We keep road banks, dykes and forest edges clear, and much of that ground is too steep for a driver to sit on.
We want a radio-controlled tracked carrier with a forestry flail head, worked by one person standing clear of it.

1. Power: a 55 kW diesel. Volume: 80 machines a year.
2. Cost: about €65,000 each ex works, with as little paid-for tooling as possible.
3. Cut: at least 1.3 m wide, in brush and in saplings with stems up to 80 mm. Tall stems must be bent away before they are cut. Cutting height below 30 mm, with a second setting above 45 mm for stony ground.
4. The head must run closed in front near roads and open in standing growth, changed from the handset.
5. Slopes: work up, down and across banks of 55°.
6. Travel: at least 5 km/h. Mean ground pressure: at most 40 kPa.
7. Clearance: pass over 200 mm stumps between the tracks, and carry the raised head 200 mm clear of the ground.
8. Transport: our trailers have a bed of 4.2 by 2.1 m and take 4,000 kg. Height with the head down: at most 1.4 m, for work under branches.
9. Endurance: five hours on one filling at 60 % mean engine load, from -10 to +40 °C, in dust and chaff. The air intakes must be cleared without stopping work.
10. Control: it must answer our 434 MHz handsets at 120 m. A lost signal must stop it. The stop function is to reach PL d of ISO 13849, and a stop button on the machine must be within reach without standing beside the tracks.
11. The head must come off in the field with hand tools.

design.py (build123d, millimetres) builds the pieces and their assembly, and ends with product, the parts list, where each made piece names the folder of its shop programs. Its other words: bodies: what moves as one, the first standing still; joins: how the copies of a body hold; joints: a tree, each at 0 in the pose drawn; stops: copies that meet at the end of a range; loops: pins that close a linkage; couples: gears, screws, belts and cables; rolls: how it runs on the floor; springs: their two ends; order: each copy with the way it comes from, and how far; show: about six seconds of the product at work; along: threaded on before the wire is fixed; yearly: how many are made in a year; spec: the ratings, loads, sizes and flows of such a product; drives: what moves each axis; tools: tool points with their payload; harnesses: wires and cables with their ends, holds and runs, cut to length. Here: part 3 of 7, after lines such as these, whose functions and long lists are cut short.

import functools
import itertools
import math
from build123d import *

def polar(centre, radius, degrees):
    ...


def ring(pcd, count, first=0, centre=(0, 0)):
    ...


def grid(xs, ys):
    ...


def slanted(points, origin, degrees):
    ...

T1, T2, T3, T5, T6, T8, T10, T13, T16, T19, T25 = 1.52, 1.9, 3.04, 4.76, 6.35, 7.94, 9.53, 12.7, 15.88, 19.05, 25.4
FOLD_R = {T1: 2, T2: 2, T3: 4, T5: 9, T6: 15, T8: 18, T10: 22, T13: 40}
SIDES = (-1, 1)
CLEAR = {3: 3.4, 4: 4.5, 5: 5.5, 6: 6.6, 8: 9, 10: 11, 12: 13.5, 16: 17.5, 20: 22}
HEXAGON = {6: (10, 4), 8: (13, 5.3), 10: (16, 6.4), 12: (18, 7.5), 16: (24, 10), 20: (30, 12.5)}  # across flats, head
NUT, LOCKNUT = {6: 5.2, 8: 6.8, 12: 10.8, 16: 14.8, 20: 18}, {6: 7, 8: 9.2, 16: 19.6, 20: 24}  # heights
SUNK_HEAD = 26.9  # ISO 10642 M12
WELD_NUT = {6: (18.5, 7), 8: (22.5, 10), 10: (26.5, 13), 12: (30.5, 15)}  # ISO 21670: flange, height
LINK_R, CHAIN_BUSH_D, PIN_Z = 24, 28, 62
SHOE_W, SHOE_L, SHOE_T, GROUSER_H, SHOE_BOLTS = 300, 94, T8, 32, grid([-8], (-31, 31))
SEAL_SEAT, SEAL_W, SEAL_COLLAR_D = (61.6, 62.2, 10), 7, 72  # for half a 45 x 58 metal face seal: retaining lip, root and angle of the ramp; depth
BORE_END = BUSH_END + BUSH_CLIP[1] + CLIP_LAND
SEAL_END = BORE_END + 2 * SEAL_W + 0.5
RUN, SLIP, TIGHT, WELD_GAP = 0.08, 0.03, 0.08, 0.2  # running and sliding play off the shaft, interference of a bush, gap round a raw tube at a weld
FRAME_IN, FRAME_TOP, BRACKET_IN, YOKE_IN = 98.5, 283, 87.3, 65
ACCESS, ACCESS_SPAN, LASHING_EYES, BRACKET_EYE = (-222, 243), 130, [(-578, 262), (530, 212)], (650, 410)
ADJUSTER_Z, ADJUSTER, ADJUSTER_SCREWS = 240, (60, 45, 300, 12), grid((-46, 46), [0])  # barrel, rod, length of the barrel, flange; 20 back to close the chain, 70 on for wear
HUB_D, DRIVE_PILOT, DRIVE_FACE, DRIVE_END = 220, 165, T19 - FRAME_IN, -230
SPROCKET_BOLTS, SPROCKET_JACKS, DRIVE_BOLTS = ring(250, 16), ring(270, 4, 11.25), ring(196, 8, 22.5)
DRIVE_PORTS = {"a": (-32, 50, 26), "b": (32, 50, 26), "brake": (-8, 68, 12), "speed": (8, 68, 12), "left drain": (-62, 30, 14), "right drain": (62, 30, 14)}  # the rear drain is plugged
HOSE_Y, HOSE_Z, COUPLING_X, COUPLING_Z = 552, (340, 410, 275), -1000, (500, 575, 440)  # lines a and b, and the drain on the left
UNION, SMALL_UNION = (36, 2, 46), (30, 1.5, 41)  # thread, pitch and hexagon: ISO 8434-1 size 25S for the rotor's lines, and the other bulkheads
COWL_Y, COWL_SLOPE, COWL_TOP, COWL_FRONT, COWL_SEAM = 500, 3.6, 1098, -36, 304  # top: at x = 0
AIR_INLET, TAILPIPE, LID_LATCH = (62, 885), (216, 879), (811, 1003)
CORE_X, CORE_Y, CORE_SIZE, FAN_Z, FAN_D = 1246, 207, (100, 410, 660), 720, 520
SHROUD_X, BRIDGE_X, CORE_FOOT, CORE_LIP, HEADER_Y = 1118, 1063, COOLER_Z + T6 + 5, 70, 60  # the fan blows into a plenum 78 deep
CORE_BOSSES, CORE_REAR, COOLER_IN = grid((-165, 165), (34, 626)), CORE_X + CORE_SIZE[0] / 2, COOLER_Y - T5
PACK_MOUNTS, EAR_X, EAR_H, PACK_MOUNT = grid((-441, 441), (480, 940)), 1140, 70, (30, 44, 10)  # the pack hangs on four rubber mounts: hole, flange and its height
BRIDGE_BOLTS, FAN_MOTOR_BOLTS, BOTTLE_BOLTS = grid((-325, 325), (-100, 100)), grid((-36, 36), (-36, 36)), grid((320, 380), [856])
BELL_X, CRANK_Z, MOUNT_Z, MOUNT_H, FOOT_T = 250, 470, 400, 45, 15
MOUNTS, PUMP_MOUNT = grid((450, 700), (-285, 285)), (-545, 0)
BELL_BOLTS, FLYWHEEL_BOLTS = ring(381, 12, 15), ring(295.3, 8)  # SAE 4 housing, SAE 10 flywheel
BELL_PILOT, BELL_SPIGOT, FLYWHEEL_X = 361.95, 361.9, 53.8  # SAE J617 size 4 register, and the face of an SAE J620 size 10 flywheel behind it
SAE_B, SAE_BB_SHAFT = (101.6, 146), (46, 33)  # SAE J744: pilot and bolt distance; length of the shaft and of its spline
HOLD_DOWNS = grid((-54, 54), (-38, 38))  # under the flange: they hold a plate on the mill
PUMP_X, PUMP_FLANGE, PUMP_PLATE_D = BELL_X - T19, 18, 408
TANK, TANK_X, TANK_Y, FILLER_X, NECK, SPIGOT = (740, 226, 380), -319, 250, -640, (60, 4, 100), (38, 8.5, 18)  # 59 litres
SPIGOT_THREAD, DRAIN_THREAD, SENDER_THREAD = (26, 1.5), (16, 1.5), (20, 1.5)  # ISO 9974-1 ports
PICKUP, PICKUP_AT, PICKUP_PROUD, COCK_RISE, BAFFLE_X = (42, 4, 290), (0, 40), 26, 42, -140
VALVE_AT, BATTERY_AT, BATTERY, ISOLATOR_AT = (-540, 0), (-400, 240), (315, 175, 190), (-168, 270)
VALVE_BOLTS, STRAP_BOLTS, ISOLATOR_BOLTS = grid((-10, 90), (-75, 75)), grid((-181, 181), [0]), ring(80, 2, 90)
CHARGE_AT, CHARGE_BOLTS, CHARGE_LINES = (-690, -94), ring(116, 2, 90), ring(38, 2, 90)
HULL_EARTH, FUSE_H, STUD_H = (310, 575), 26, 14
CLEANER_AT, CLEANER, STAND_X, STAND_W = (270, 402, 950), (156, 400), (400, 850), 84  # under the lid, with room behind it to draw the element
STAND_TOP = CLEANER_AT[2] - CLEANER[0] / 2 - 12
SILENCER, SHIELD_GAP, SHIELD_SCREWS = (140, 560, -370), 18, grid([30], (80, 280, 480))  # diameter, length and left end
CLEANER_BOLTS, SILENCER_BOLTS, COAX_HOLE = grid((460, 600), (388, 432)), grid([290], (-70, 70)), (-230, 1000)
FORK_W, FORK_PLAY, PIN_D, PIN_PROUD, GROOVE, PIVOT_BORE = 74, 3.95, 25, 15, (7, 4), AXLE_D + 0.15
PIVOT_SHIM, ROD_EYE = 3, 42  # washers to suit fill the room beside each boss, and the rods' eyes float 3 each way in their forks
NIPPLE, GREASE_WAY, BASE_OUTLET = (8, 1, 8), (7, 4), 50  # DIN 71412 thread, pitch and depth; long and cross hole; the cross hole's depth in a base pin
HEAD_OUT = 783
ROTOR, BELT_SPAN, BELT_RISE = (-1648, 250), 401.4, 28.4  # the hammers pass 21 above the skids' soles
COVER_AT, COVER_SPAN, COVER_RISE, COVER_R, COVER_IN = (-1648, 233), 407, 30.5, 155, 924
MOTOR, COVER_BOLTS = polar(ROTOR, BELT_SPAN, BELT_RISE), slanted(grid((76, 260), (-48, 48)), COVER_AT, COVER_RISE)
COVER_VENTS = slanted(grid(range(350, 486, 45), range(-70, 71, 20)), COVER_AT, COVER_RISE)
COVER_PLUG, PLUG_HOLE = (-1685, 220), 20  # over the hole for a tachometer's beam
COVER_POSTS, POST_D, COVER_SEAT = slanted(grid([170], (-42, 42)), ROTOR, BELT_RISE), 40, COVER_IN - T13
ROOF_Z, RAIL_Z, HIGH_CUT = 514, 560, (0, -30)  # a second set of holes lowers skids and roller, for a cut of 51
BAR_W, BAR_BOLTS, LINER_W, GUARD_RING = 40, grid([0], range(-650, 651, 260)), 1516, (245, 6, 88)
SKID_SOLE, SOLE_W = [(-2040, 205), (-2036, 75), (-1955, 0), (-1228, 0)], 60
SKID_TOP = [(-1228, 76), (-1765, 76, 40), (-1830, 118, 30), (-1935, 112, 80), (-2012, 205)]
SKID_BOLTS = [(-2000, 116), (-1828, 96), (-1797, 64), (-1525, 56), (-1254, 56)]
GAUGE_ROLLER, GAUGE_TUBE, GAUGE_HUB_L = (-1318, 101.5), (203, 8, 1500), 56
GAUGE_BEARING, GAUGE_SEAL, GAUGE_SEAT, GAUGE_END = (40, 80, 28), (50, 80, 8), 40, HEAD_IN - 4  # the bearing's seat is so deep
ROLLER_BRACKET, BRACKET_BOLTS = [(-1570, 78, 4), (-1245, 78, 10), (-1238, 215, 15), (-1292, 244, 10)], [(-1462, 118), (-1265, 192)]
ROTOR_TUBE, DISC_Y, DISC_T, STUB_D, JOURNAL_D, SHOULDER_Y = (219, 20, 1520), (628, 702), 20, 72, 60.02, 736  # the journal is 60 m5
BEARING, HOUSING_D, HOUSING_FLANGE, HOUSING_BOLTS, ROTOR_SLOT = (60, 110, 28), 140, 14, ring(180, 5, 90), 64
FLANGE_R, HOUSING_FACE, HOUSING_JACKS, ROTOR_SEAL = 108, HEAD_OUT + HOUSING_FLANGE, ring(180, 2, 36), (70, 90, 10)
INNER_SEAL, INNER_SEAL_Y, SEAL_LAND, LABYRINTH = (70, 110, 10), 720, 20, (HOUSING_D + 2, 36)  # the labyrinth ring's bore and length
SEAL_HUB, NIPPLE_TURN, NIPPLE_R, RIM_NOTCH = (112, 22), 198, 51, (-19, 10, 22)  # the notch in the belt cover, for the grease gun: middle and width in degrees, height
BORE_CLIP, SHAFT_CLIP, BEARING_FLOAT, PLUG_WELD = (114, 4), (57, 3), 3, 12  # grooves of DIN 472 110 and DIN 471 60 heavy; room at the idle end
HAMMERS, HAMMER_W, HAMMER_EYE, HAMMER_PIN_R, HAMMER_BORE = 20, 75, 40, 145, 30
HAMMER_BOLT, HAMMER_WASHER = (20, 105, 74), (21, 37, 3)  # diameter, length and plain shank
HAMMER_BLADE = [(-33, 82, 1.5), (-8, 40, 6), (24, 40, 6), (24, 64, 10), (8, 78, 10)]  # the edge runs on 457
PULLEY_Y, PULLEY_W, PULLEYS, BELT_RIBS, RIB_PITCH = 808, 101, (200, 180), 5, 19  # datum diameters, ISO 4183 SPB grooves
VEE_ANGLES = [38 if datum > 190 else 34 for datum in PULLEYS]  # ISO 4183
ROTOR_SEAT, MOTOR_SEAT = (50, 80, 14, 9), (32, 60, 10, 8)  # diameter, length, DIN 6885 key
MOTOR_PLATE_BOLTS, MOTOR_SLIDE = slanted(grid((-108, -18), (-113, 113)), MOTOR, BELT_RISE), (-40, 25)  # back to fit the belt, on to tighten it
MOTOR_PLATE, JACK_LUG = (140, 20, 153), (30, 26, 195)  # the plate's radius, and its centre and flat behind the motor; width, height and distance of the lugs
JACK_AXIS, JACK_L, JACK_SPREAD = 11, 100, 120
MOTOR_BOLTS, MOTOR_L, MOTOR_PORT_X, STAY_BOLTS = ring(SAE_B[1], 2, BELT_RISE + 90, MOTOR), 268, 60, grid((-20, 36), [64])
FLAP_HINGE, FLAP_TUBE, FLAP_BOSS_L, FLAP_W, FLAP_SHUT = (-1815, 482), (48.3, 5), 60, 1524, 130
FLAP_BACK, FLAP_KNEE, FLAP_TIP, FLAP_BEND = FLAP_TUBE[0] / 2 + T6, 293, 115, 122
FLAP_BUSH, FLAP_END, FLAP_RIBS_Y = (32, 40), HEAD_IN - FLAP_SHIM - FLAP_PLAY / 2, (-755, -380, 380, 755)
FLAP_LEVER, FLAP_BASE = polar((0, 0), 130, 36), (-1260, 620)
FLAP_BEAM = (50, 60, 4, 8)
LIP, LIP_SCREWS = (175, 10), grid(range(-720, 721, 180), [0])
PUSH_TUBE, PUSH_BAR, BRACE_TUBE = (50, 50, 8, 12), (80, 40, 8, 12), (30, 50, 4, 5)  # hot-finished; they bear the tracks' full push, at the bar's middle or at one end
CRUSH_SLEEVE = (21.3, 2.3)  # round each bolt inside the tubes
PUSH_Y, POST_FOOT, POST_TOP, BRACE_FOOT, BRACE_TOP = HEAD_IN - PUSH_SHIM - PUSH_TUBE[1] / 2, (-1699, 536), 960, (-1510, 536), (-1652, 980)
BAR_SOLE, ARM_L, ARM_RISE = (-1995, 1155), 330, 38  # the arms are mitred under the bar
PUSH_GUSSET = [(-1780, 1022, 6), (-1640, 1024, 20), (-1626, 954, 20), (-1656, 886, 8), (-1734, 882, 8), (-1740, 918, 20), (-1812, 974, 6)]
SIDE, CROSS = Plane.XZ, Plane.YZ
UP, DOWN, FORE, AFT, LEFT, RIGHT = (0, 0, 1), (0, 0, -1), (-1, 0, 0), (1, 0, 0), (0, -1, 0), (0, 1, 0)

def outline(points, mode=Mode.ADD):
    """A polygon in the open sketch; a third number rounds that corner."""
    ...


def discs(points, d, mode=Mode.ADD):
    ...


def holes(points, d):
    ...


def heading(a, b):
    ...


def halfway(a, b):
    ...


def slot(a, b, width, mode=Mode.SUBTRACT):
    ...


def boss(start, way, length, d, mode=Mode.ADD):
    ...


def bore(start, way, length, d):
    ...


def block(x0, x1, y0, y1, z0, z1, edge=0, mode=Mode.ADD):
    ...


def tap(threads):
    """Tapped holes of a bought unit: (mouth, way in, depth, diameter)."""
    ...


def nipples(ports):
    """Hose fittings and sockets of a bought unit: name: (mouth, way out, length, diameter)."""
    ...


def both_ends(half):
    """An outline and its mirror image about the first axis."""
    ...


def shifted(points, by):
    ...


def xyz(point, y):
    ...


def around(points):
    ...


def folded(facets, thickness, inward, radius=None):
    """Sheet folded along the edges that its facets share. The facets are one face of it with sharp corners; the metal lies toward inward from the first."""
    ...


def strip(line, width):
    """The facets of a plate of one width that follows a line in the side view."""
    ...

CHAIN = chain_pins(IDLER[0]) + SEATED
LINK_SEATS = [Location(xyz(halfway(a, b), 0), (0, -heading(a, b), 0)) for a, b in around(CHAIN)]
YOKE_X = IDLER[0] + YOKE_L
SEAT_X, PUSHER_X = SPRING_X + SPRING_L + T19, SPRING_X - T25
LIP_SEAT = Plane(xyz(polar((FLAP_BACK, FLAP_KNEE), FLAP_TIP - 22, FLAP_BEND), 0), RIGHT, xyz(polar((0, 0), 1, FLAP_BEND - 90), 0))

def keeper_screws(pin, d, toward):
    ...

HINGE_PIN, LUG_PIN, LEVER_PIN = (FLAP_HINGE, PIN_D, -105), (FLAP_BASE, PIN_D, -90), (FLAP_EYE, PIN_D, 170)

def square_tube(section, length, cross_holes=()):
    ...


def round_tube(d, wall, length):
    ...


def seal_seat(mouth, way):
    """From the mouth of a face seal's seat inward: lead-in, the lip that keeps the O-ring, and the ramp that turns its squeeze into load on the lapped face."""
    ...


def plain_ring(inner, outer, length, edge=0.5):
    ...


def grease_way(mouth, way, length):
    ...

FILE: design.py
def make_skid_sole():
    with BuildPart() as part:
        folded(strip(SKID_SOLE, SOLE_W), T10, AFT, 90)
    return part.part


def make_skid_web():
    ways = [heading(a, b) for a, b in zip(SKID_SOLE, SKID_SOLE[1:])]
    sole = [polar(p, T10 / math.cos(math.radians((b - a) / 2)), (a + b) / 2 + 90) for p, a, b in zip(SKID_SOLE, [ways[0], *ways], [*ways, ways[-1]])]
    with BuildPart() as part:
        with BuildSketch(SIDE):
            outline([sole[0], (*sole[1], 91), (*sole[2], 91), sole[3], *SKID_TOP])
            holes(SKID_BOLTS, CLEAR[12])
        extrude(amount=T10 / 2, both=True)
    return part.part


def make_slot_filler():
    with BuildPart() as part:
        with BuildSketch(SIDE):
            with Locations((0, -145)):
                Rectangle(ROTOR_SLOT - 2, 170)
            holes([(0, 0)], HOUSING_D + 2)
        extrude(amount=T13 / 2, both=True)
    return part.part


def make_roller_bracket():
    with BuildPart() as part:
        with BuildSketch(SIDE):
            outline(ROLLER_BRACKET)
            holes(BRACKET_BOLTS, CLEAR[16])
            holes([GAUGE_ROLLER], 30.3)
        extrude(amount=T13 / 2, both=True)
    return part.part


def make_roller_stub():  # it slides into the bearing, and leaves it 1.5 of end play
    r, seal, end = (GAUGE_BEARING[0] - SLIP) / 2, GAUGE_SEAL[0] / 2, GAUGE_END - GAUGE_SEAT - HEAD_OUT - 4
    shoulder = end + GAUGE_BEARING[2] + 5.5
    with BuildPart() as part:
        with BuildSketch(SIDE):
            outline([(0, end), (r - 1, end), (r, end + 2), (r, shoulder), (seal - 1, shoulder), (seal, shoulder + 1), (seal, 0), (15, 0), (15, T13 - 1), (14, T13), (0, T13)])
        revolve(axis=Axis.Z)
    return part.part


def make_gauge_tube():
    return round_tube(*GAUGE_TUBE)


def make_gauge_hub():  # turned to suit the tube
    r, seat = GAUGE_TUBE[0] / 2 - GAUGE_TUBE[1] - WELD_GAP, GAUGE_BEARING[1] / 2 - 0.015
    with BuildPart() as part:
        with BuildSketch(SIDE):
            outline([(36, -GAUGE_HUB_L), (35, 1 - GAUGE_HUB_L), (35, -GAUGE_SEAT), (seat, -GAUGE_SEAT), (seat, -1), (seat + 1, 0), (53, 0), (54, -1), (54, -22), (r, -22), (r, -40), (r - 2, -42), (54, -42), (54, -GAUGE_HUB_L)])
        revolve(axis=Axis.Z)
    return part.part


# ---------------------------------------------------------------- rotor and its drive


def make_rotor_tube():
    """The inner discs are plug-welded through its holes. The journals are ground between centres after all welding."""
    with BuildPart() as part:  # the weights that are welded on at the balancing shop are not drawn
        add(round_tube(*ROTOR_TUBE))
        for s, way in itertools.product(SIDES, (FORE, AFT, LEFT, RIGHT)):
            bore((0, 0, s * DISC_Y[0]), way, ROTOR_TUBE[0] / 2, PLUG_WELD)
    return part.part


def make_rotor_disc():  # turned to suit the tube
    return plain_ring(STUB_D + 0.1, ROTOR_TUBE[0] - 2 * (ROTOR_TUBE[1] + WELD_GAP), DISC_T, 1)


def make_labyrinth_ring():  # it fills the tube's end to 1 mm round the housing's spigot, and the spent grease packs that gap
    return plain_ring(LABYRINTH[0], ROTOR_TUBE[0] - 2 * (ROTOR_TUBE[1] + WELD_GAP), LABYRINTH[1], 1)


def make_hammer_lug():
    """Each pair is welded round a spacer as long as the sleeve, and then drilled and reamed in line."""
    with BuildPart() as part:
        with BuildSketch(SIDE):
            outline([(-46, -48), (46, -48), (28, 10), (-28, 10)])
            Circle(30)
            holes([(0, -HAMMER_PIN_R)], ROTOR_TUBE[0] + 0.1)
            holes([(0, 0)], HAMMER_BOLT[0])
        extrude(amount=T16 / 2, both=True)
    return part.part


def make_hammer(drilled=True):
    """Drop forged, parted at y = 0."""
    with BuildPart() as part:
        with BuildSketch(SIDE) as eye:
            outline([(-39, -28, 26), (30, -28, 26), (19, 56, 4), (-6, 56, 4)])
        with BuildSketch(SIDE) as blade:
            outline(HAMMER_BLADE)
        for sketch, width, taper in ((eye, HAMMER_EYE, 0.92), (blade, HAMMER_W - 2, 0.82)):
            middle = sketch.sketch.face()
            for s in SIDES:
                loft([middle, Pos(0, s * width / 2, 0) * middle.scale(taper, middle.center())], ruled=True)
        if drilled:
            bore((0, -HAMMER_EYE / 2, 0), RIGHT, HAMMER_EYE, HAMMER_BORE)
    return part.part


def make_hammer_sleeve():
    """The bolt clamps it between the lugs, and the hammer swings on it."""
    return plain_ring(HAMMER_BOLT[0] + 0.1, HAMMER_BORE - 0.4, HAMMER_EYE + 1)


def cut_keyseat(seat, start):
    """DIN 6885 A, on the +x side of a shaft whose seat begins at z = start."""
    d, length, width, height = seat
    with BuildSketch(CROSS.offset(d / 2 - 0.6 * height), mode=Mode.PRIVATE) as pocket:
        with Locations((0, start + length / 2)):
            SlotOverall(length - 10, width, rotation=90)
    extrude(pocket.sketch, amount=height, mode=Mode.SUBTRACT)


def rotor_stub(end):
    """z = 0 is the shoulder that the bearing lies against; the inner seal runs on the land behind it."""
    inner, r, land = DISC_Y[0] - SHOULDER_Y - 20, STUB_D / 2, INNER_SEAL[0] / 2
    return [(0, inner), (r - 2, inner), (r, inner + 2), (r, -SEAL_LAND), (land, -SEAL_LAND), (land, -2), (land - 1, 0), (JOURNAL_D / 2, 0), (JOURNAL_D / 2, end - 2), (JOURNAL_D / 2 - 1, end)]


def make_drive_stub():
    start, r = PULLEY_Y - SHOULDER_Y, (ROTOR_SEAT[0] - SLIP) / 2
    end = start + ROTOR_SEAT[1] - 1
    with BuildPart() as part:
        with BuildSketch(SIDE):
            outline([*rotor_stub(start - 1), (r, start - 1), (r, end - 1), (r - 1, end), (6, end), (6, end - 30), (0, end - 30)])
        revolve(axis=Axis.Z)
        cut_keyseat(ROTOR_SEAT, start)
    return part.part


def make_idle_stub():
    (root, width), z = SHAFT_CLIP, BEARING[2]
    *body, edge, end = rotor_stub(z + 10)
    with BuildPart() as part:
        with BuildSketch(SIDE):
            outline([*body, (JOURNAL_D / 2, z), (root / 2, z), (root / 2, z + width + 0.15), (JOURNAL_D / 2, z + width + 0.15), edge, end, (0, end[1])])
        revolve(axis=Axis.Z)
    return part.part


def make_pulley_spacer():
    """The pulley's bolt clamps the bearing's inner ring through it, and the seal runs on it."""
    return plain_ring(JOURNAL_D + RUN, ROTOR_SEAL[0], PULLEY_Y - SHOULDER_Y - BEARING[2], 1)


HOUSING_WAYS = [((*polar((0, 0), FLANGE_R, NIPPLE_TURN), HOUSING_FLANGE / 2), (*polar((0, 0), -1, NIPPLE_TURN), 0), FLANGE_R - ROTOR_SEAL[1] / 2 + 1),
                ((0, -NIPPLE_R, HOUSING_FLANGE), DOWN, HOUSING_FACE - SHOULDER_Y - BEARING[2] - BEARING_FLOAT)]  # for grease, at the pulley and at the idle end: mouth, way in, length


def bearing_housing(located):
    """z = 0 lies on the side plate; the spigot reaches into the rotor tube and keeps wire from wrapping.
    Grease enters behind the bearing, goes through it, lifts the inner seal's lip and purges the labyrinth."""
    face, spigot, seal, rim = SHOULDER_Y - HEAD_OUT, HOUSING_D / 2 - 0.15, ROTOR_SEAL[1] / 2, HOUSING_FLANGE
    r, seat, top = (BEARING[1] / 2 - 0.015, face + BEARING[2], SEAL_HUB[1]) if located else (BEARING[1] / 2 + 0.015, face + BEARING[2] + BEARING_FLOAT, rim)
    mouth, root, back = INNER_SEAL_Y - HEAD_OUT - 1, BORE_CLIP[0] / 2, face - BORE_CLIP[1] - 0.15
    groove, hub = [(r, face), (root, face), (root, back), (r, back)] * located, [(SEAL_HUB[0] / 2, rim), (SEAL_HUB[0] / 2, top)] * located
    with BuildPart() as part:
        with BuildSketch(SIDE):
            outline([(r + 1, mouth), (spigot - 1, mouth), (spigot, mouth + 1), (spigot, 0), (FLANGE_R, 0), (FLANGE_R, rim - 1), (FLANGE_R - 1, rim), *hub, (seal + 1, top), (seal, top - 1),
                     (seal, seat + 3), (49, seat + 3), (49, seat), (r, seat), *groove, (r, mouth + 1)])
        revolve(axis=Axis.Z)
        with BuildSketch():
            discs(HOUSING_BOLTS, CLEAR[12])
            discs(HOUSING_JACKS, 10)
        extrude(amount=rim, mode=Mode.SUBTRACT)
        grease_way(*HOUSING_WAYS[not located])
    return part.part


def make_bearing_housing():
    """At the pulley: shoulder and circlip locate the rotor."""
    return bearing_housing(True)


def make_idle_housing():
    """The outer ring slides in its G7 seat, so that neither heat nor the welded head's width pinches the bearings."""
    return bearing_housing(False)


def vee(r, z, depth, angle):
    """An SPB groove at datum radius r, from the rim to depth under the datum."""
    flank = math.tan(math.radians(angle / 2))
    return [(r + 3.5, z - 7 - 3.5 * flank), (r - depth, z - 7 + depth * flank), (r - depth, z + 7 - depth * flank), (r + 3.5, z + 7 + 3.5 * flank)]


RIBS_Z = [PULLEY_W / 2 + (k - (BELT_RIBS - 1) / 2) * RIB_PITCH for k in range(BELT_RIBS)]


def keyway_top(seat):
    return seat[0] / 2 + 0.4 * seat[3] + 0.2


def pulley(datum, angle, seat):
    r, (d, length, width, _) = datum / 2, seat
    with BuildPart() as part:
        with BuildSketch(SIDE):
            outline([(d / 2, 1), (d / 2 + 1, 0), (r + 3.5, 0), *[p for z in RIBS_Z for p in vee(r, z, 14, angle)], (r + 3.5, PULLEY_W), (34, PULLEY_W), (34, length), (d / 2, length)])
        revolve(axis=Axis.Z)
        block(0, keyway_top(seat), -width / 2, width / 2, 0, length, mode=Mode.SUBTRACT)
    return part.part


def make_rotor_pulley():
    return pulley(PULLEYS[0], VEE_ANGLES[0], ROTOR_SEAT)


def make_motor_pulley():
    return pulley(PULLEYS[1], VEE_ANGLES[1], MOTOR_SEAT)


def make_pulley_washer():
    with BuildPart() as part:
        with BuildSketch():
            Circle(31)
            holes([(0, 0)], CLEAR[12])
        extrude(amount=T6)
    return part.part


def make_motor_plate():
    """Its slots run along the belt; the jack screws bear on its flat."""
    r, centre, flat = MOTOR_PLATE
    with BuildPart() as part:
        with BuildSketch(SIDE):
            outline(slanted(both_ends([(-flat, r), (-centre, r)]), MOTOR, BELT_RISE))
            discs([polar(MOTOR, -centre, BELT_RISE)], 2 * r)
            outline(slanted(both_ends([(-2 * r, r), (-flat, r)]), MOTOR, BELT_RISE), Mode.SUBTRACT)
            holes([MOTOR], SAE_B[0])  # SAE B
            holes(MOTOR_BOLTS, 12)
            holes(slanted(HOLD_DOWNS, MOTOR, BELT_RISE + 90), CLEAR[6])
            for point in MOTOR_PLATE_BOLTS:
                slot(*[polar(point, -along, BELT_RISE) for along in MOTOR_SLIDE], CLEAR[12])
        extrude(amount=T13 / 2, both=True)
    return part.part


def make_coupling_stay():
    """It is bolted to the motor, so that pipes and couplings slide with it."""
    (x, z), y, face, low, high = MOTOR, MOTOR_L - HEAD_OUT, COUPLING_X - T8 / 2, min(COUPLING_Z) - 30, max(COUPLING_Z) + 32
    with BuildPart() as part:
        folded([[(x - 42, y, low + 30), (face - 40, y, low), (face, y, low), (face, y, high), (face - 40, y, high), (x - 42, y, high - 30)],
                [(face, y, low), (face, -HOSE_Y - 32, low), (face, -HOSE_Y - 32, high), (face, y, high)]], T5, RIGHT)
        for point in shifted(STAY_BOLTS, MOTOR):
            bore(xyz(point, y), RIGHT, T5, CLEAR[12])
        for z, (thread, *_) in zip(COUPLING_Z, (UNION, UNION, SMALL_UNION)):
            bore((face, -HOSE_Y, z), AFT, T5, thread + 0.5)
    return part.part


def make_jack_lug():
    with BuildPart() as part:
        with BuildSketch(CROSS):
            Rectangle(JACK_LUG[1], JACK_LUG[0], align=(Align.MAX, Align.CENTER))
            holes([(-JACK_AXIS, 0)], 12)
        extrude(amount=-T16)
    return part.part


def make_cover_post():
    with BuildPart() as part:
        boss((0, 0, 0), UP, COVER_SEAT - HEAD_OUT, POST_D)
        bore((0, 0, COVER_SEAT - HEAD_OUT), DOWN, 30, 12)
    return part.part


def make_cover_bridge():
    """It backs the middle of the cover, and comes off the posts for a new belt."""
    with BuildPart() as part:
        with BuildSketch(SIDE):
            with Locations(halfway(COVER_BOLTS[0], COVER_BOLTS[-1])):
                RectangleRounded(220, 140, 18, rotation=COVER_RISE)
            holes(COVER_BOLTS, 10)
        extrude(amount=T13)
        with Locations(*flanks(COVER_POSTS, T13, [-1])):
            CounterSinkHole(CLEAR[12] / 2, SUNK_HEAD / 2, counter_sink_angle=90)
    return part.part


def make_belt_cover():
    with BuildPart() as part:
        with BuildSketch(SIDE):
            slot(COVER_AT, polar(COVER_AT, COVER_SPAN, COVER_RISE), 2 * COVER_R, Mode.ADD)
            holes(COVER_BOLTS, CLEAR[10])
            holes([COVER_PLUG], PLUG_HOLE)
            with Locations(*COVER_VENTS):
                SlotOverall(30, 6, rotation=COVER_RISE, mode=Mode.SUBTRACT)
        extrude(amount=T5)
    return part.part


def make_cover_rim():
    """Half of the belt cover's wall, which stands on the side plate."""
    centre, (middle, width, height) = (COVER_SPAN / 2, 0), RIM_NOTCH
    with BuildPart() as part:
        with BuildSketch(SIDE):
            SlotCenterToCenter(COVER_SPAN, 2 * COVER_R)
            SlotCenterToCenter(COVER_SPAN, 2 * (COVER_R - T5), mode=Mode.SUBTRACT)
        extrude(amount=COVER_IN - HEAD_OUT)
        split(bisect_by=CROSS.offset(0.1))
        with BuildSketch(SIDE):  # for the grease gun at the front; at the rear it lets the dust out
            outline([centre, *[polar(centre, 2 * COVER_R, middle + s * width / 2) for s in SIDES]])
        extrude(amount=height, mode=Mode.SUBTRACT)
    return part.part


def make_guard_ring():
    return round_tube(*GUARD_RING)

# ---------------------------------------------------------------- flap and push frame


def make_flap_skin():
    knee = (FLAP_BACK, FLAP_KNEE)
    with BuildPart() as part:
        folded(strip([(FLAP_BACK, -4), knee, polar(knee, FLAP_TIP, FLAP_BEND)], FLAP_W), T6, FORE)
        with BuildSketch(LIP_SEAT):
            discs(LIP_SCREWS, CLEAR[8])
        extrude(amount=-T6, mode=Mode.SUBTRACT)
    return part.part


def make_flap_rib():
    x, z = FLAP_BACK - T6, FLAP_TUBE[0] / 2 + FLAP_BEAM[1]
    knee = (x, FLAP_KNEE - T6 * math.tan(math.radians(FLAP_BEND - 90) / 2))
    tip = polar(knee, FLAP_TIP - 4, FLAP_BEND)
    with BuildPart() as part:
        with BuildSketch(SIDE):
            outline([(x, z), (*knee, FOLD_R[T6] + 1), tip, polar(tip, 22, FLAP_BEND + 90), (x - 42, FLAP_KNEE - 15, 40), (x - 42, z)])
        extrude(amount=T10 / 2, both=True)
    return part.part


def make_flap_tube():
    return round_tube(*FLAP_TUBE, 2 * (FLAP_END - FLAP_BOSS_L))


def make_flap_beam():
    return square_tube(FLAP_BEAM, FLAP_W)


def make_flap_boss():
    return plain_ring(FLAP_BUSH[0], FLAP_TUBE[0], FLAP_BOSS_L, 1)


def make_flap_bush():
    return plain_ring(PIN_D + TIGHT, FLAP_BUSH[0] + TIGHT, FLAP_BUSH[1])


def make_flap_lever():
    x, z = FLAP_LEVER
    with BuildPart() as part:
        with BuildSketch(SIDE):
            outline([(FLAP_BACK, 34), (x + 30, z - 32, 26), (x + 30, z + 22, 26), (FLAP_BACK, 220)])
            holes([FLAP_LEVER], PIN_D)
            holes(keeper_screws(FLAP_LEVER, *LEVER_PIN[1:]), 8)
        extrude(amount=T13 / 2, both=True)
    return part.part


def make_flap_lip():
    with BuildPart() as part:
        with BuildSketch():
            with Locations((0, LIP[0] / 2 - 22)):
                Rectangle(FLAP_W, LIP[0])
            holes(LIP_SCREWS, 10)
        extrude(amount=LIP[1])
    return part.part


def make_lip_strip():
    with BuildPart() as part:
        with BuildSketch():
            RectangleRounded(FLAP_W, 40, 4)
            holes(LIP_SCREWS, CLEAR[8])
        extrude(amount=T5)
    return part.part


POST_L, BRACE_SPAN = POST_TOP - POST_FOOT[1] + 20, math.dist(BRACE_FOOT, BRACE_TOP)


def make_push_rail():
    with BuildPart() as part:
        with BuildSketch(SIDE):
            outline([(-1770, ROOF_Z), (-1480, ROOF_Z, 6), (-1480, RAIL_Z, 15), (-1770, RAIL_Z, 15)])
            holes([POST_FOOT, BRACE_FOOT], 16.5)
        extrude(amount=T10 / 2, both=True)
    return part.part


def make_push_post():
    return square_tube(PUSH_TUBE, POST_L, [20 - POST_L / 2])


def make_push_arm():
    """z runs down the arm from the middle of its mitre."""
    with BuildPart() as part:
        add(square_tube(PUSH_TUBE, 2 * ARM_L))
        split(bisect_by=Plane((0, 0, 0), z_dir=xyz(polar((0, 0), 1, ARM_RISE), 0)))
    return part.part


def make_push_bar():
    return square_tube(PUSH_BAR, 2 * HEAD_OUT)


def make_bar_cap():
    width, height, wall, corner = PUSH_BAR
    with BuildPart() as part:
        with BuildSketch():
            RectangleRounded(width - wall, height - wall, corner - wall / 2)
        extrude(amount=T5)
    return part.part


def make_push_brace():
    return square_tube(BRACE_TUBE, round(BRACE_SPAN) + 40, [s * BRACE_SPAN / 2 for s in SIDES])


def make_post_sleeve():
    return round_tube(*CRUSH_SLEEVE, PUSH_TUBE[1] - 2 * PUSH_TUBE[2] - 0.2)


def make_brace_sleeve():
    return round_tube(*CRUSH_SLEEVE, BRACE_TUBE[1] - 2 * BRACE_TUBE[2] - 0.6)


def make_push_gusset():  # a length of the brace's tube is bolted between each pair while it is welded
    with BuildPart() as part:
        with BuildSketch(SIDE):
            outline(PUSH_GUSSET)
            holes([BRACE_TOP], 16.5)
        extrude(amount=T10 / 2, both=True)
    return part.part


# ---------------------------------------------------------------- standard parts


def hexagon(d, z0, z1):
    flats = HEXAGON[d][0]
    edge = 0.062 * flats
    with BuildPart(mode=Mode.PRIVATE) as head:
        with BuildSketch(SIDE):
            outline([(0, z0), (flats * 0.49, z0), (flats * 0.58, z0 + edge), (flats * 0.58, z1 - edge), (flats * 0.49, z1), (0, z1)])
        revolve(axis=Axis.Z)
        with BuildSketch(Plane.XY.offset(z0)):
            RegularPolygon(flats / 2, 6, major_radius=False)
        extrude(amount=z1 - z0, mode=Mode.INTERSECT)
    add(head.part)


@functools.cache
def bolt(d, length):
    with BuildPart() as part:
        hexagon(d, 0, HEXAGON[d][1])
        boss((0, 0, 0), DOWN, length, d)
    return part.part


def make_hammer_bolt():
    d, length, shank = HAMMER_BOLT
    with BuildPart() as part:
        hexagon(d, 0, HEXAGON[d][1])
        boss((0, 0, 0), DOWN, shank, d - RUN)
        boss((0, 0, -shank), DOWN, length - shank, d)
    return part.part


def socket_screw(d, length, head, key):
    with BuildPart() as part:
        with BuildSketch(SIDE):
            outline([(0, -length), (d / 2, -length), *head, (0, head[-1][1])])
        revolve(axis=Axis.Z)
        with BuildSketch(Plane.XY.offset(head[-1][1])):
            RegularPolygon(key / 2, 6, major_radius=False)
        extrude(amount=-0.55 * (head[-1][1] or key), mode=Mode.SUBTRACT)
    return part.part


@functools.cache
def cap_screw(d, length):
    r = {6: 5, 8: 6.5, 10: 8, 12: 9}[d]
    return socket_screw(d, length, [(d / 2, 0), (r, 0), (r, 0.9 * d), (0.89 * r, d)], round(0.8 * d))


@functools.cache
def board_screw():
    return socket_screw(3, 6, [(1.5, 0), (2.8, 0), (2.8, 1.1), (1.6, 2.4)], 2)


def sunk_screw(d, length):
    return socket_screw(d, length, [(d / 2, (d - SUNK_HEAD) / 2), (SUNK_HEAD / 2, 0)], 8)


def shoulder_screw(d, shank):
    """ISO 7379."""
    thread, length, head, height = {8: (6, 11, 13, 5.5), 12: (10, 16, 18, 9)}[d]
    r = (d - SLIP) / 2
    return socket_screw(thread, shank + length, [(thread / 2, -shank), (r, -shank), (r, 0), (head / 2, 0), (head / 2, height - 1), (head / 2 - 1, height)], d / 2)


@functools.cache
def nut(d, height=None):
    with BuildPart() as part:
        hexagon(d, 0, height or NUT[d])
        bore((0, 0, 0), UP, NUT[d], d)
    return part.part


def weld_nut(d):
    flange, height = WELD_NUT[d]
    with BuildPart() as part:
        hexagon(d, 0, height)
        boss((0, 0, 0), UP, d / 5, flange)
        bore((0, 0, 0), UP, height, d)
    return part.part


def threaded_rod(d, length):
    with BuildPart() as part:
        boss((0, 0, 0), DOWN, length, d)
    return part.part


def make_wing_screw():
    with BuildPart() as part:
        with BuildSketch(SIDE):
            outline([(-7, 2), (7, 2), (20, 12, 4), (16, 20, 4), (0, 7), (-16, 20, 4), (-20, 12, 4)])
        extrude(amount=1.5, both=True)
        boss((0, 0, 0), UP, 9, 16)
        boss((0, 0, 0), DOWN, 20, 8)
    return part.part


def grease_nipple():
    with BuildPart() as part:
        with BuildSketch(SIDE):
            outline([(0, -5.5), (NIPPLE[0] / 2, -5.5), (NIPPLE[0] / 2, 3), (3, 4), (2.2, 6), (3.25, 8), (2, 10), (0, 10)])
        revolve(axis=Axis.Z)
        with BuildSketch():
            RegularPolygon(4.5, 6, major_radius=False)
        extrude(amount=3)
    return part.part


def screw_plug(d, length, collar=0):
    """With a hexagon socket; the thread lies below z = 0."""
    top = 3 if collar else 0
    with BuildPart() as part:
        boss((0, 0, 0), DOWN, length, d)
        if collar:
            boss((0, 0, 0), UP, top, collar)
        with BuildSketch(Plane.XY.offset(top)):
            RegularPolygon(d / 4, 6, major_radius=False)
        extrude(amount=-length / 2, mode=Mode.SUBTRACT)
    return part.part


def face_seal():  # the lapped ring and its O-ring as one, with the O-ring squeezed onto the ramp
    foot, face, ramp = seal_seat(SEAL_W, -1)[-1], (SEAL_END - BORE_END) / 2, 90 - SEAL_SEAT[2]
    with BuildPart() as part:
        with BuildSketch(SIDE):
            outline([(22.5, 0), foot, polar(foot, 3.2, ramp), (29, face - 2), (29, face), (22.5, face)])
        revolve(axis=Axis.Z)
    return part.part


@functools.cache
def locknut(d):
    low, high, flats = NUT[d], LOCKNUT[d], HEXAGON[d][0]
    with BuildPart() as part:
        hexagon(d, 0, low)
        with Locations((0, 0, (low + high) / 2)):
            Cone(0.47 * flats, 0.4 * flats, high - low)
        bore((0, 0, 0), UP, high, d)
    return part.part


@functools.cache
def washer(inner, outer, thickness):
    with BuildPart() as part:
        boss((0, 0, 0), UP, thickness, outer)
        if inner:
            bore((0, 0, 0), UP, thickness, inner)
    return part.part


@functools.cache
def panel_nut(d, flats=None, height=6):
    with BuildPart() as part:
        with BuildSketch():
            RegularPolygon((flats or d + 6) / 2, 6, major_radius=False)
            holes([(0, 0)], d)
        extrude(amount=height)
    return part.part


def bearing_ring(size, outer):  # the barrel rollers are drawn as one with the inner ring
    bore_d, d, width = size
    race, seat = (bore_d + d) / 4 + 0.05 * outer, (d if outer else bore_d) / 2
    with BuildPart() as part:
        with BuildSketch(SIDE):
            outline([(seat, 0), (race - 3, 0), (race + 1, width / 4), (race + 1, 3 * width / 4), (race - 3, width), (seat, width)])
        revolve(axis=Axis.Z)
    return part.part


def circlip(inner, outer, thickness):  # without its eyes
    with BuildPart() as part:
        add(washer(inner, outer, thickness))
        block(-5, 5, 0, outer, 0, thickness, mode=Mode.SUBTRACT)
    return part.part


def parallel_key(seat):
    d, length, width, height = seat
    with BuildPart() as part:
        with BuildSketch(CROSS.offset(d / 2 - 0.6 * height)):
            with Locations((0, length / 2)):
                SlotOverall(length - 10.1, width - 0.03, rotation=90)
        extrude(amount=height)
    return part.part


def lashing_eye():
    with BuildPart() as part:
        block(-20, 20, 12, 34, 0, 20, 3)
        with Locations((0, 0, 9)):
            Torus(24, 6)
    return part.part


# ---------------------------------------------------------------- bought units; ports are name: (mouth, way out, length, diameter)

INTAKE_WAY = Vector(polar((0, 0), 1, -58))
TRAVEL_PORTS = {name: ((x, y, DRIVE_END - 25), DOWN, 25, d) for name, (x, y, d) in DRIVE_PORTS.items()}
ENGINE_PORTS = {"air": (Vector(390, -131, 480) - INTAKE_WAY * 115, -INTAKE_WAY, 115, 60), "hot": ((390, 150, 475), AFT, 50, 40), "cold": ((510, 250, 320), AFT, 50, 40),
                "fuel": ((290, 300, 330), AFT, 30, 12), "spill": ((150, 270, 290), FORE, 30, 12), "ecu": ((130, 190, 215), FORE, 25, 26)}
STARTER_STUD, EARTH_STUD = (130, 225, 125), (60, 235, 0)
PUMP_PORTS = {"left a": ((-400, -40, -135), AFT, 40, 26), "left b": ((-400, -75, -135), AFT, 40, 26), "right a": ((-480, 75, -135), AFT, 40, 26), "right b": ((-480, 40, -135), AFT, 40, 26),
              "tool a": ((-120, -130, -65), LEFT, 40, 34), "tool b": ((-120, -130, -15), LEFT, 40, 34), "tool drain": ((-165, -125, -75), LEFT, 45, 18),
              "bypass": ((-38, -125, 50), LEFT, 30, 27), "case": ((-38, -125, 100), LEFT, 30, 27), "to filter": ((-700, -75, 0), FORE, 25, 26), "from filter": ((-700, -113, 0), FORE, 25, 26),
              "left drain": ((-300, -101, -110), AFT, 25, 16), "right drain": ((-300, 101, -110), AFT, 25, 16), "suction": ((-750, 0, 40), FORE, 30, 42), "service": ((-700, 75, 95), FORE, 25, 20),
              "tool coils": ((-190, 0, 118), FORE, 20, 24), "track coils": ((-336, -30, 140), UP, 20, 32)}
VALVE_LINES = ("left brake", "left speed", "flap a", "flap b", "right brake", "return", "fan a", "fan b", "gauge", "right speed")
VALVE_PORTS = {**{f"{name} {line}": ((x, s * 80, 17), (0, s, 0), 25, 15) for name, s in (("left", -1), ("right", 1)) for line, x in zip("ab"[::s], (-76, -58))},
               **{name: ((135, y, z), AFT, 25, 16) for name, (y, z) in zip(VALVE_LINES, grid(range(-44, 45, 22), (20, 48)))},
               "supply": ((-135, 0, 50), FORE, 25, 20), "coils": ((86, 20, 158), UP, 20, 38)}
FAN_PORTS = {"a": ((-65, -62, -18), LEFT, 25, 18), "b": ((-65, -62, 18), LEFT, 25, 18)}
FILTER_PORTS = {"in": ((125, -20, 0), AFT, 25, 24), "out": ((125, 20, 0), AFT, 25, 24)}
CHARGE_PORTS = {name: ((*p, -15), DOWN, 20, 26) for name, p in zip(("in", "out"), CHARGE_LINES)}
FUSE_PORTS = {"out": ((-25, -62, 0), LEFT, 17, 22)}
RECEIVER_PORTS = {"bus": ((-28, -45, -70), DOWN, 15, 28), "aerial": ((-28, -92, 35), LEFT, 17, 9)}
BOTTLE_PORTS, RADIATOR_NECK = {"dip tube": ((-55, 318, 1012), UP, 25, 12)}, (0, -HEADER_Y, CORE_SIZE[2] + 60)
POLES, ISOLATOR_STUDS, FUSE_STUDS = [(125, 55, BATTERY[2] + 8), (125, -55, BATTERY[2] + 8)], [(-14, 0, 44), (14, 0, 44)], [(-50, 25, 0), (-50, -25, 0)]
COUPLING_L, TAIL_L = 65, 12


def core_ports(side):
    ports = {"top": ((-80, -side * HEADER_Y, CORE_SIZE[2] + 27), FORE, 60, 40), "side": ((-100, side * (CORE_SIZE[1] / 2 + 28), 300 + side * 15), FORE, 80, 40)}
    return ports | ({"overflow": ((0, 45 - HEADER_Y, CORE_SIZE[2] + 38), RIGHT, 25, 12)} if side > 0 else {"case": ((*ports["side"][0][:2], 365), FORE, 80, 40)})


def ram_ports(ram, way):
    """On the port block on top of the barrel. Its hose-burst valve shuts only above 40 l/min, so the oil passes both ways while the head floats."""
    return {line: ((ram[0] / 2 + 13, y, 150 if way > 0 else 190), (0, 0, way), 20, 14) for line, y in zip("ab", (-10, 10))}


LINK_THREADS = [(tuple((seat * Pos(*p, LINK_R)).position), -seat.z_axis.direction, 22, 12) for seat in LINK_SEATS for p in SHOE_BOLTS]


def make_track_chain():
    with BuildPart() as part:
        plates = []
        for k, (a, b) in enumerate(around(CHAIN)):
            with BuildSketch(SIDE, mode=Mode.PRIVATE) as link:
                slot(a, b, 2 * LINK_R, Mode.ADD)
            plates += [Solid.extrude(Pos(0, s * (18.5 + k % 2 * 13), 0) * link.sketch.face(), (0, s * 12.5, 0)) for s in SIDES]
            plates += [Solid.make_cylinder(d / 2, 2 * y, Plane(xyz(a, -y), z_dir=RIGHT)) for d, y in ((CHAIN_BUSH_D, 25), (20, 47))]
            plates += [LINK_SEATS[k] * Solid.make_box(46, 25.5, 2 * LINK_R, Plane((-23, y, -LINK_R))) for y in (-44, 18.5)]
        add(plates[0].fuse(*plates[1:]))
        tap(LINK_THREADS)
    return part.part


CASE_THREADS = [((*p, DRIVE_FACE), UP, 26, 12) for p in DRIVE_BOLTS]
HUB_THREADS = [((*p, -T25 / 2), DOWN, 22, 12) for p in SPROCKET_BOLTS]


def make_travel_motor():
    with BuildPart() as part:
        with BuildSketch(SIDE):
            pilot = DRIVE_PILOT / 2 - 0.04
            outline([(0, DRIVE_END), (78, DRIVE_END), (80, DRIVE_END + 2), (80, -FRAME_IN - 4), (pilot, -FRAME_IN), (pilot, DRIVE_FACE), (115, DRIVE_FACE), (115, -48), (60, -48), (60, 90), (0, 90)])
        revolve(axis=Axis.Z)
        nipples(TRAVEL_PORTS)
        tap(CASE_THREADS)
    return part.part


def make_travel_hub():
    r = HUB_D / 2 - 0.04
    with BuildPart() as part:
        with BuildSketch(SIDE):
            outline([(0, 90.1), (60.05, 90.1), (60.05, -47.9), (112, -47.9), (112, -38), (137, -38), (137, -T25 / 2), (r, -T25 / 2), (r, 164), (r - 6, 170), (88, 170), (84, 160), (0, 160)])
        revolve(axis=Axis.Z)
        with BuildSketch(Plane.XY.offset(160)):
            with PolarLocations(52, 2, 60):
                RegularPolygon(11, 6)  # oil plugs
            Circle(16)
        extrude(amount=6)
        tap(HUB_THREADS)
    return part.part


ADJUSTER_SPAN, GREASE_AT = PUSHER_X - YOKE_X - T19, PUSHER_X - ACCESS[0]
GREASE_THREADS = [((ADJUSTER[0] / 2 + 4, 0, GREASE_AT), FORE, 10, 12)]


def make_adjuster_barrel():
    """z runs forward from its flange, and x points to the access cover."""
    d, rod, length, flange = ADJUSTER
    with BuildPart() as part:
        with BuildSketch():
            RectangleRounded(2 * d, d, 14)
            holes(ADJUSTER_SCREWS, CLEAR[10])
        extrude(amount=flange)
        boss((0, 0, 0), UP, length, d - 0.5)
        boss((0, 0, GREASE_AT), AFT, d / 2 + 4, 26)
        bore((0, 0, GREASE_AT - 8), UP, length, rod)
        tap(GREASE_THREADS)
    return part.part


def make_adjuster_rod():
    with BuildPart() as part:
        boss((0, 0, ADJUSTER_SPAN), DOWN, ADJUSTER_SPAN - GREASE_AT - 20, ADJUSTER[1] - SLIP)
        boss((0, 0, ADJUSTER_SPAN), UP, 19, 20)
    return part.part


def make_grease_valve():
    with BuildPart() as part:
        boss((0, 0, 0), DOWN, 9, 12)
        hexagon(12, 0, 20)
        with Locations((0, 0, 20)):
            add(grease_nipple())
    return part.part


ENGINE_THREADS = [((0, *p), AFT, 25, 10) for p in BELL_BOLTS] + [((x - BELL_X, y, 215), DOWN, 20, 10) for x, y in SILENCER_BOLTS]
FLYWHEEL_THREADS = [((FLYWHEEL_X, *p), AFT, 24, 10) for p in FLYWHEEL_BOLTS]


def make_engine():
    foot = MOUNT_Z + MOUNT_H - CRANK_Z
    with BuildPart() as part:
        boss((0, 0, 0), AFT, 98, 410)  # SAE 4 flywheel housing
        block(5, 85, -95, 95, 150, 215)
        block(90, 640, -150, 150, -70, 272, 14)  # crankcase
        block(150, 600, -125, 125, -195, -50, 22)  # deep sump for slopes
        block(110, 630, -125, 125, 260, 372, 10)  # cylinder head
        block(125, 615, -90, 90, 350, 432, 18)  # rocker cover
        block(630, 690, -140, 270, -80, 290, 20)  # timing and belt cover
        boss((90, 200, 70), AFT, 210, 96)  # starter
        boss((490, 212, 205), AFT, 150, 130)  # alternator
        boss((360, 190, 20), UP, 140, 90)  # oil filter
        boss((170, -150, 300), AFT, 400, 60)  # exhaust manifold
        boss((250, -200, 310), AFT, 150, 130)  # turbocharger
        block(180, 255, -235, -165, 285, 432, 8)
        block(355, 425, -200, -62, 360, 516, 12)
        block(290, 345, 110, 178, 350, 500, 8)  # thermostat
        block(400, 465, 110, 275, 295, 345, 8)  # water pump inlet
        block(175, 270, 110, 315, 275, 345, 8)  # fuel pump
        block(150, 380, 140, 212, 175, 255, 6)  # engine controller
        block(40, 80, 190, 252, -25, EARTH_STUD[2])
        boss(STARTER_STUD, DOWN, 40, 24)
        for stud in (STARTER_STUD, EARTH_STUD):
            boss(stud, UP, STUD_H, 8)
        for x, y in MOUNTS:
            block(x - BELL_X - 45, x - BELL_X + 45, math.copysign(140, y), y + math.copysign(42, y), foot, foot + FOOT_T)
            bore((x - BELL_X, y, foot), UP, FOOT_T, CLEAR[12])
        nipples(ENGINE_PORTS)
        bore((0, 0, 0), AFT, FLYWHEEL_X + 35, BELL_PILOT)
        bore((0, 0, 0), AFT, 600, 70)
        tap(ENGINE_THREADS)
    return part.part


def make_flywheel():
    with BuildPart() as part:
        boss((FLYWHEEL_X, 0, 0), AFT, 34.9, 350)
        boss((FLYWHEEL_X, 0, 0), AFT, 536, 69.9)
        tap(FLYWHEEL_THREADS)
    return part.part


def spline(d, mode):
    """SAE B-B, 15 teeth."""
    outline([polar((0, 0), d / 2 - drop, 24 * k + turn) for k in range(15) for drop, turn in ((1.6, 0), (0, 4), (0, 12), (1.6, 16))], mode)


def make_flywheel_coupling():
    with BuildPart() as part:
        boss((FLYWHEEL_X, 0, 0), FORE, 8, 314.3)
        boss((FLYWHEEL_X, 0, 0), FORE, 22, 130)
        boss((FLYWHEEL_X, 0, 0), FORE, 58, 60)
        with BuildSketch(CROSS):
            discs(FLYWHEEL_BOLTS, CLEAR[10])
            spline(25, Mode.ADD)
        extrude(amount=FLYWHEEL_X, both=True, mode=Mode.SUBTRACT)
    return part.part


def sae_flange(turn=0):
    """SAE B, two bolts."""
    corners = both_ends([(-92, 16, 12), (-32, 62, 30), (32, 62, 30), (92, 16, 12)])
    outline([(*p, corner[2]) for p, corner in zip(slanted([c[:2] for c in corners], (0, 0), turn), corners)])
    holes(ring(SAE_B[1], 2, turn), CLEAR[12])


def make_pump_stack():
    foot, toe = MOUNT_Z + MOUNT_H - CRANK_Z, PUMP_MOUNT[0] - PUMP_X
    with BuildPart() as part:
        with BuildSketch(CROSS):
            sae_flange()
        extrude(amount=-PUMP_FLANGE)
        boss((9, 0, 0), FORE, 640, SAE_B[0] - 0.06)
        for x in (-70, -255, -440):  # tool, left track, right track
            block(x, x - 170, -95, 95, -95, 95, 16)
            block(x - 20, x - 105, -60, 60, 90, 132, 4)
            boss((x - 45, -100, 112), RIGHT, 200, 36)
        block(-625, -725, -52, 52, -45, 70, 8)  # charge and service pumps
        block(-640, -680, 20, 90, 40, 110, 3)
        block(-320, -360, -112, 112, -122, -85, 3)
        block(-435, -475, -92, -22, -155, -85, 4)
        block(-515, -555, 22, 92, -155, -85, 4)
        block(-22, -110, -110, -80, 32, 118, 3)
        block(-640, -680, -130, -40, -20, 20, 3)  # head for a remote charge filter
        block(-700, toe - 30, -40, 40, foot, foot + FOOT_T)
        bore((toe, 0, foot), UP, FOOT_T, CLEAR[12])
        nipples(PUMP_PORTS)
        bore((9, 0, 0), FORE, 700, 30)
        bore((-100, 0, 0), FORE, 20, 50)
    return part.part


def make_pump_shaft():
    length, splined = SAE_BB_SHAFT
    with BuildPart() as part:
        boss((length - splined, 0, 0), FORE, 703.9, 29.9)
        boss((-100.1, 0, 0), FORE, 19.8, 49)  # thrust bearing
        with BuildSketch(CROSS.offset(length)):
            spline(24.94, Mode.ADD)
        extrude(amount=-splined)
    return part.part


def make_engine_mount():  # its steel cup, rubber cone, captive core and stop washer as one
    with BuildPart() as part:
        with BuildSketch(SIDE):
            outline([(0, -37), (6, -37), (6, 0), (35, 0), (35, MOUNT_H - 9, 5), (18, MOUNT_H - 9), (18, MOUNT_H - 5), (31, MOUNT_H - 5), (31, MOUNT_H), (6, MOUNT_H), (6, MOUNT_H - 20), (0, MOUNT_H - 20)])
        revolve(axis=Axis.Z)
    return part.part


def make_pack_mount():  # its two halves, their steel tube and washers as one
    hole, flange, height = PACK_MOUNT
    with BuildPart() as part:
        with BuildSketch(SIDE):
            outline(both_ends([(6.25, T10 / 2 + height), (flange / 2, T10 / 2 + height, 3), (flange / 2, T10 / 2), (hole / 2, T10 / 2)]))
        revolve(axis=Axis.Z)
    return part.part


SHIELD_THREADS = [((TAILPIPE[0] + x, SILENCER[2] + y, TAILPIPE[1] + SILENCER[0] / 2 + SHIELD_GAP), DOWN, 14, 6) for x, y in SHIELD_SCREWS]


def make_silencer():
    (x, z), foot = TAILPIPE, CRANK_Z + 215
    with BuildPart() as part:
        boss((x, SILENCER[2], z), RIGHT, SILENCER[1], SILENCER[0])
        for mouth, *_ in SHIELD_THREADS:
            boss(mouth, DOWN, 36, 16)
        tap(SHIELD_THREADS)
        boss((x, SILENCER[2], z), LEFT, 36, 72)
        bore((x, -372, z), LEFT, 34, 68)
        boss((x, -200, z - 29), AFT, BELL_X + 180 - x, 54)
        block(235, 315, -95, 95, foot, foot + 8)
        block(235, 243, -95, 95, foot, z - 60)
        for point in SILENCER_BOLTS:
            bore((*point, foot), UP, 8, CLEAR[10])
    return part.part


def make_tailpipe():
    x, z = TAILPIPE
    with BuildPart() as part:
        boss((x, -370, z), LEFT, COWL_Y - 364, 76)
        boss((x, -376, z), LEFT, 24, 80)
        block(x - 14, x + 14, -400, -376, z + 36, z + 52, 2)
        bore((x, -370, z), LEFT, COWL_Y, 72)
    return part.part


CLEANER_THREADS = [((*p, STAND_TOP), UP, 18, 8) for p in CLEANER_BOLTS]
CLEANER_PORTS = {"air": (Vector(CLEANER_AT) + (35, 0, 0) + INTAKE_WAY * 145, INTAKE_WAY, 100, 60)}


def make_air_cleaner():
    (x, y, z), (d, length) = CLEANER_AT, CLEANER
    with BuildPart() as part:
        boss((x, y, z), AFT, length, d)
        boss((x + length - 64, y, z), AFT, 24, d + 12)  # the cover's rim
        boss((x + 85, y + 36, z), DOWN, 125, 64)  # inlet, behind the screen
        block(CLEANER_BOLTS[0][0] - 14, CLEANER_BOLTS[-1][0] + 14, CLEANER_BOLTS[0][1] - 14, CLEANER_BOLTS[-1][1] + 14, STAND_TOP, z - 40)
        nipples(CLEANER_PORTS)
        tap(CLEANER_THREADS)
    return part.part


FILTER_THREADS = [((0, *p), AFT, 18, 8) for p in ring(60, 2)]


def spin_on_filter():
    with BuildPart() as part:
        block(0, 102, -45, 45, -20, 20, 4)
        boss((57, 0, -18), DOWN, 150, 88)
        nipples(FILTER_PORTS)
        tap(FILTER_THREADS)
    return part.part


def make_charge_filter():
    """Its element is drawn out upward."""
    with BuildPart() as part:
        with BuildSketch():
            slot(*CHARGE_BOLTS, 26, Mode.ADD)
            holes(CHARGE_BOLTS, CLEAR[8])
        extrude(amount=10)
        block(-32, 32, -44, 44, 0, 45, 4)
        boss((0, 0, 40), UP, 130, 64)
        hexagon(16, 168, 182)
        nipples(CHARGE_PORTS)
    return part.part


CORE_THREADS = [((x, *p), way, 20, 8) for x, way in ((-CORE_LIP, AFT), (CORE_SIZE[0] / 2, FORE)) for p in CORE_BOSSES]


def cooler_core(side):
    x, y, z = CORE_SIZE[0] / 2, CORE_SIZE[1] / 2, CORE_SIZE[2]
    with BuildPart() as part:
        block(-CORE_LIP, x, -y, y, 0, z, 3)
        block(-CORE_LIP, -x, -side * y, side * (y - 15), 50, z - 50, mode=Mode.SUBTRACT)  # its tanks and outer channel close against the shroud
        with BuildSketch(CROSS):
            with Locations(*grid(range(-160, 161, 20), [z / 2])):
                Rectangle(9, z - 120)
        extrude(amount=x, both=True, mode=Mode.SUBTRACT)
        block(-25, 25, -side * (HEADER_Y + 24), -side * (HEADER_Y - 24), z - 5, z + 51, 3)
        if side > 0:
            boss(RADIATOR_NECK, DOWN, 12, 40)
        block(-25, 25, side * (y - 5), side * (y + 52), 261, 344 if side > 0 else 390, 3)
        nipples(core_ports(side))
        tap(CORE_THREADS)
    return part.part


def make_radiator_cap():
    """The circuit's highest point, where it is filled and vents."""
    with BuildPart() as part:
        boss((0, 0, -8.5), UP, 24, 54)
        block(-6, 6, -27, 27, 15, 27, 2)
        bore((0, 0, 0), DOWN, 9, 40)
    return part.part


def make_fan_motor():
    with BuildPart() as part:
        block(-10, 0, -48, 48, -48, 48)
        boss((0, 0, 0), FORE, 100, 76)
        block(-85, -45, -40, 0, -28, 28)
        boss((0, 0, 0), AFT, 6, 50)
        nipples(FAN_PORTS)
        bore((6, 0, 0), FORE, 80, 20)
        for point in FAN_MOTOR_BOLTS:
            bore((0, *point), FORE, 10, CLEAR[8])
    return part.part


def make_fan():
    with BuildPart() as part:
        boss((-73.9, 0, 0), AFT, 110, 19.9)
        boss((30, 0, 0), AFT, 44, 150)
        add([Rot(45 * k, 0, 0) * Pos(52, 0, 60) * Rot(0, 0, -25) * Solid.make_box(4, 90, FAN_D / 2 - 64, Plane((-2, -45, 0))) for k in range(8)])
    return part.part


def make_coolant_bottle():
    (y0, z), (y1, _) = BOTTLE_BOLTS
    with BuildPart() as part:
        block(-5, 0, y0 - 12, y1 + 12, z - 14, z + 60)
        block(-105, -4, y0 - 20, y1 + 20, z + 20, z + 140, 12)
        boss((-55, (y0 + y1) / 2, z + 135), UP, 30, 46)
        nipples(BOTTLE_PORTS)
        for y in (y0, y1):
            bore((0, y, z), FORE, 5, CLEAR[8])
    return part.part


def make_valve_block():
    with BuildPart() as part:
        block(-110, 110, -56, 56, 0, 90, 3)
        block(-25, 105, -88, 88, 0, 10)
        with BuildSketch(Plane.XY.offset(90)):
            discs(grid(range(-85, 42, 42), (-26, 26)), 36)
        extrude(amount=52)
        block(66, 106, -50, 50, 88, 142, 3)
        nipples(VALVE_PORTS)
        for point in VALVE_BOLTS:
            bore((*point, 0), UP, 10, CLEAR[8])
    return part.part


def make_filler_cap():
    with BuildPart() as part:
        boss((0, 0, -14), UP, 32, 74)
        block(-34, 34, -6, 6, 18, 28, 2)
        bore((0, 0, 0), DOWN, 14, NECK[0])
    return part.part


def make_strainer():
    with BuildPart() as part:
        boss((0, 0, -20), UP, 100, 68)
        bore((0, 0, -20), UP, 96, PICKUP[0])
        with Locations(*[Location((0, 0, 39), (0, 0, turn)) for turn in range(0, 180, 30)]):
            Box(70, 7, 70, mode=Mode.SUBTRACT)
    return part.part


SENDER_PORTS = {"plug": ((0, -24, 16), LEFT, 24, 14)}


def tank_sender():
    with BuildPart() as part:
        hexagon(20, 0, 26)
        boss((0, 0, 0), DOWN, 12, SENDER_THREAD[0])
        boss((0, 0, 0), DOWN, 360, 14)
        nipples(SENDER_PORTS)
    return part.part


def ram_barrel(ram, way):
    d, rod, length, _, width = ram
    with BuildPart() as part:
        boss((0, -width / 2, 0), RIGHT, width, 50)
        block(-16, 16, -20, 20, 0, 52)
        boss((0, 0, 50), UP, length - 50, d)
        block(d / 2 - 8, d / 2 + 24, -20, 20, 170 - way * 85, 170 - way * 38, 2)
        nipples(ram_ports(ram, way))
        bore((0, 0, 60), UP, length, rod + 0.1)
        bore((0, -width / 2, 0), RIGHT, width, PIN_D)
    return part.part


def ram_rod(ram):
    with BuildPart() as part:
        boss((0, -ROD_EYE / 2, 0), RIGHT, ROD_EYE, 44)
        boss((0, 0, 0), UP, ram[3], ram[1])
        bore((0, -ROD_EYE / 2, 0), RIGHT, ROD_EYE, PIN_D)
    return part.part


PORT_THREADS = [((MOTOR_PORT_X, HEAD_OUT - HOSE_Y, z - MOTOR[1]), FORE, 22, 33) for z in COUPLING_Z[:2]]  # ISO 6149 M33x2
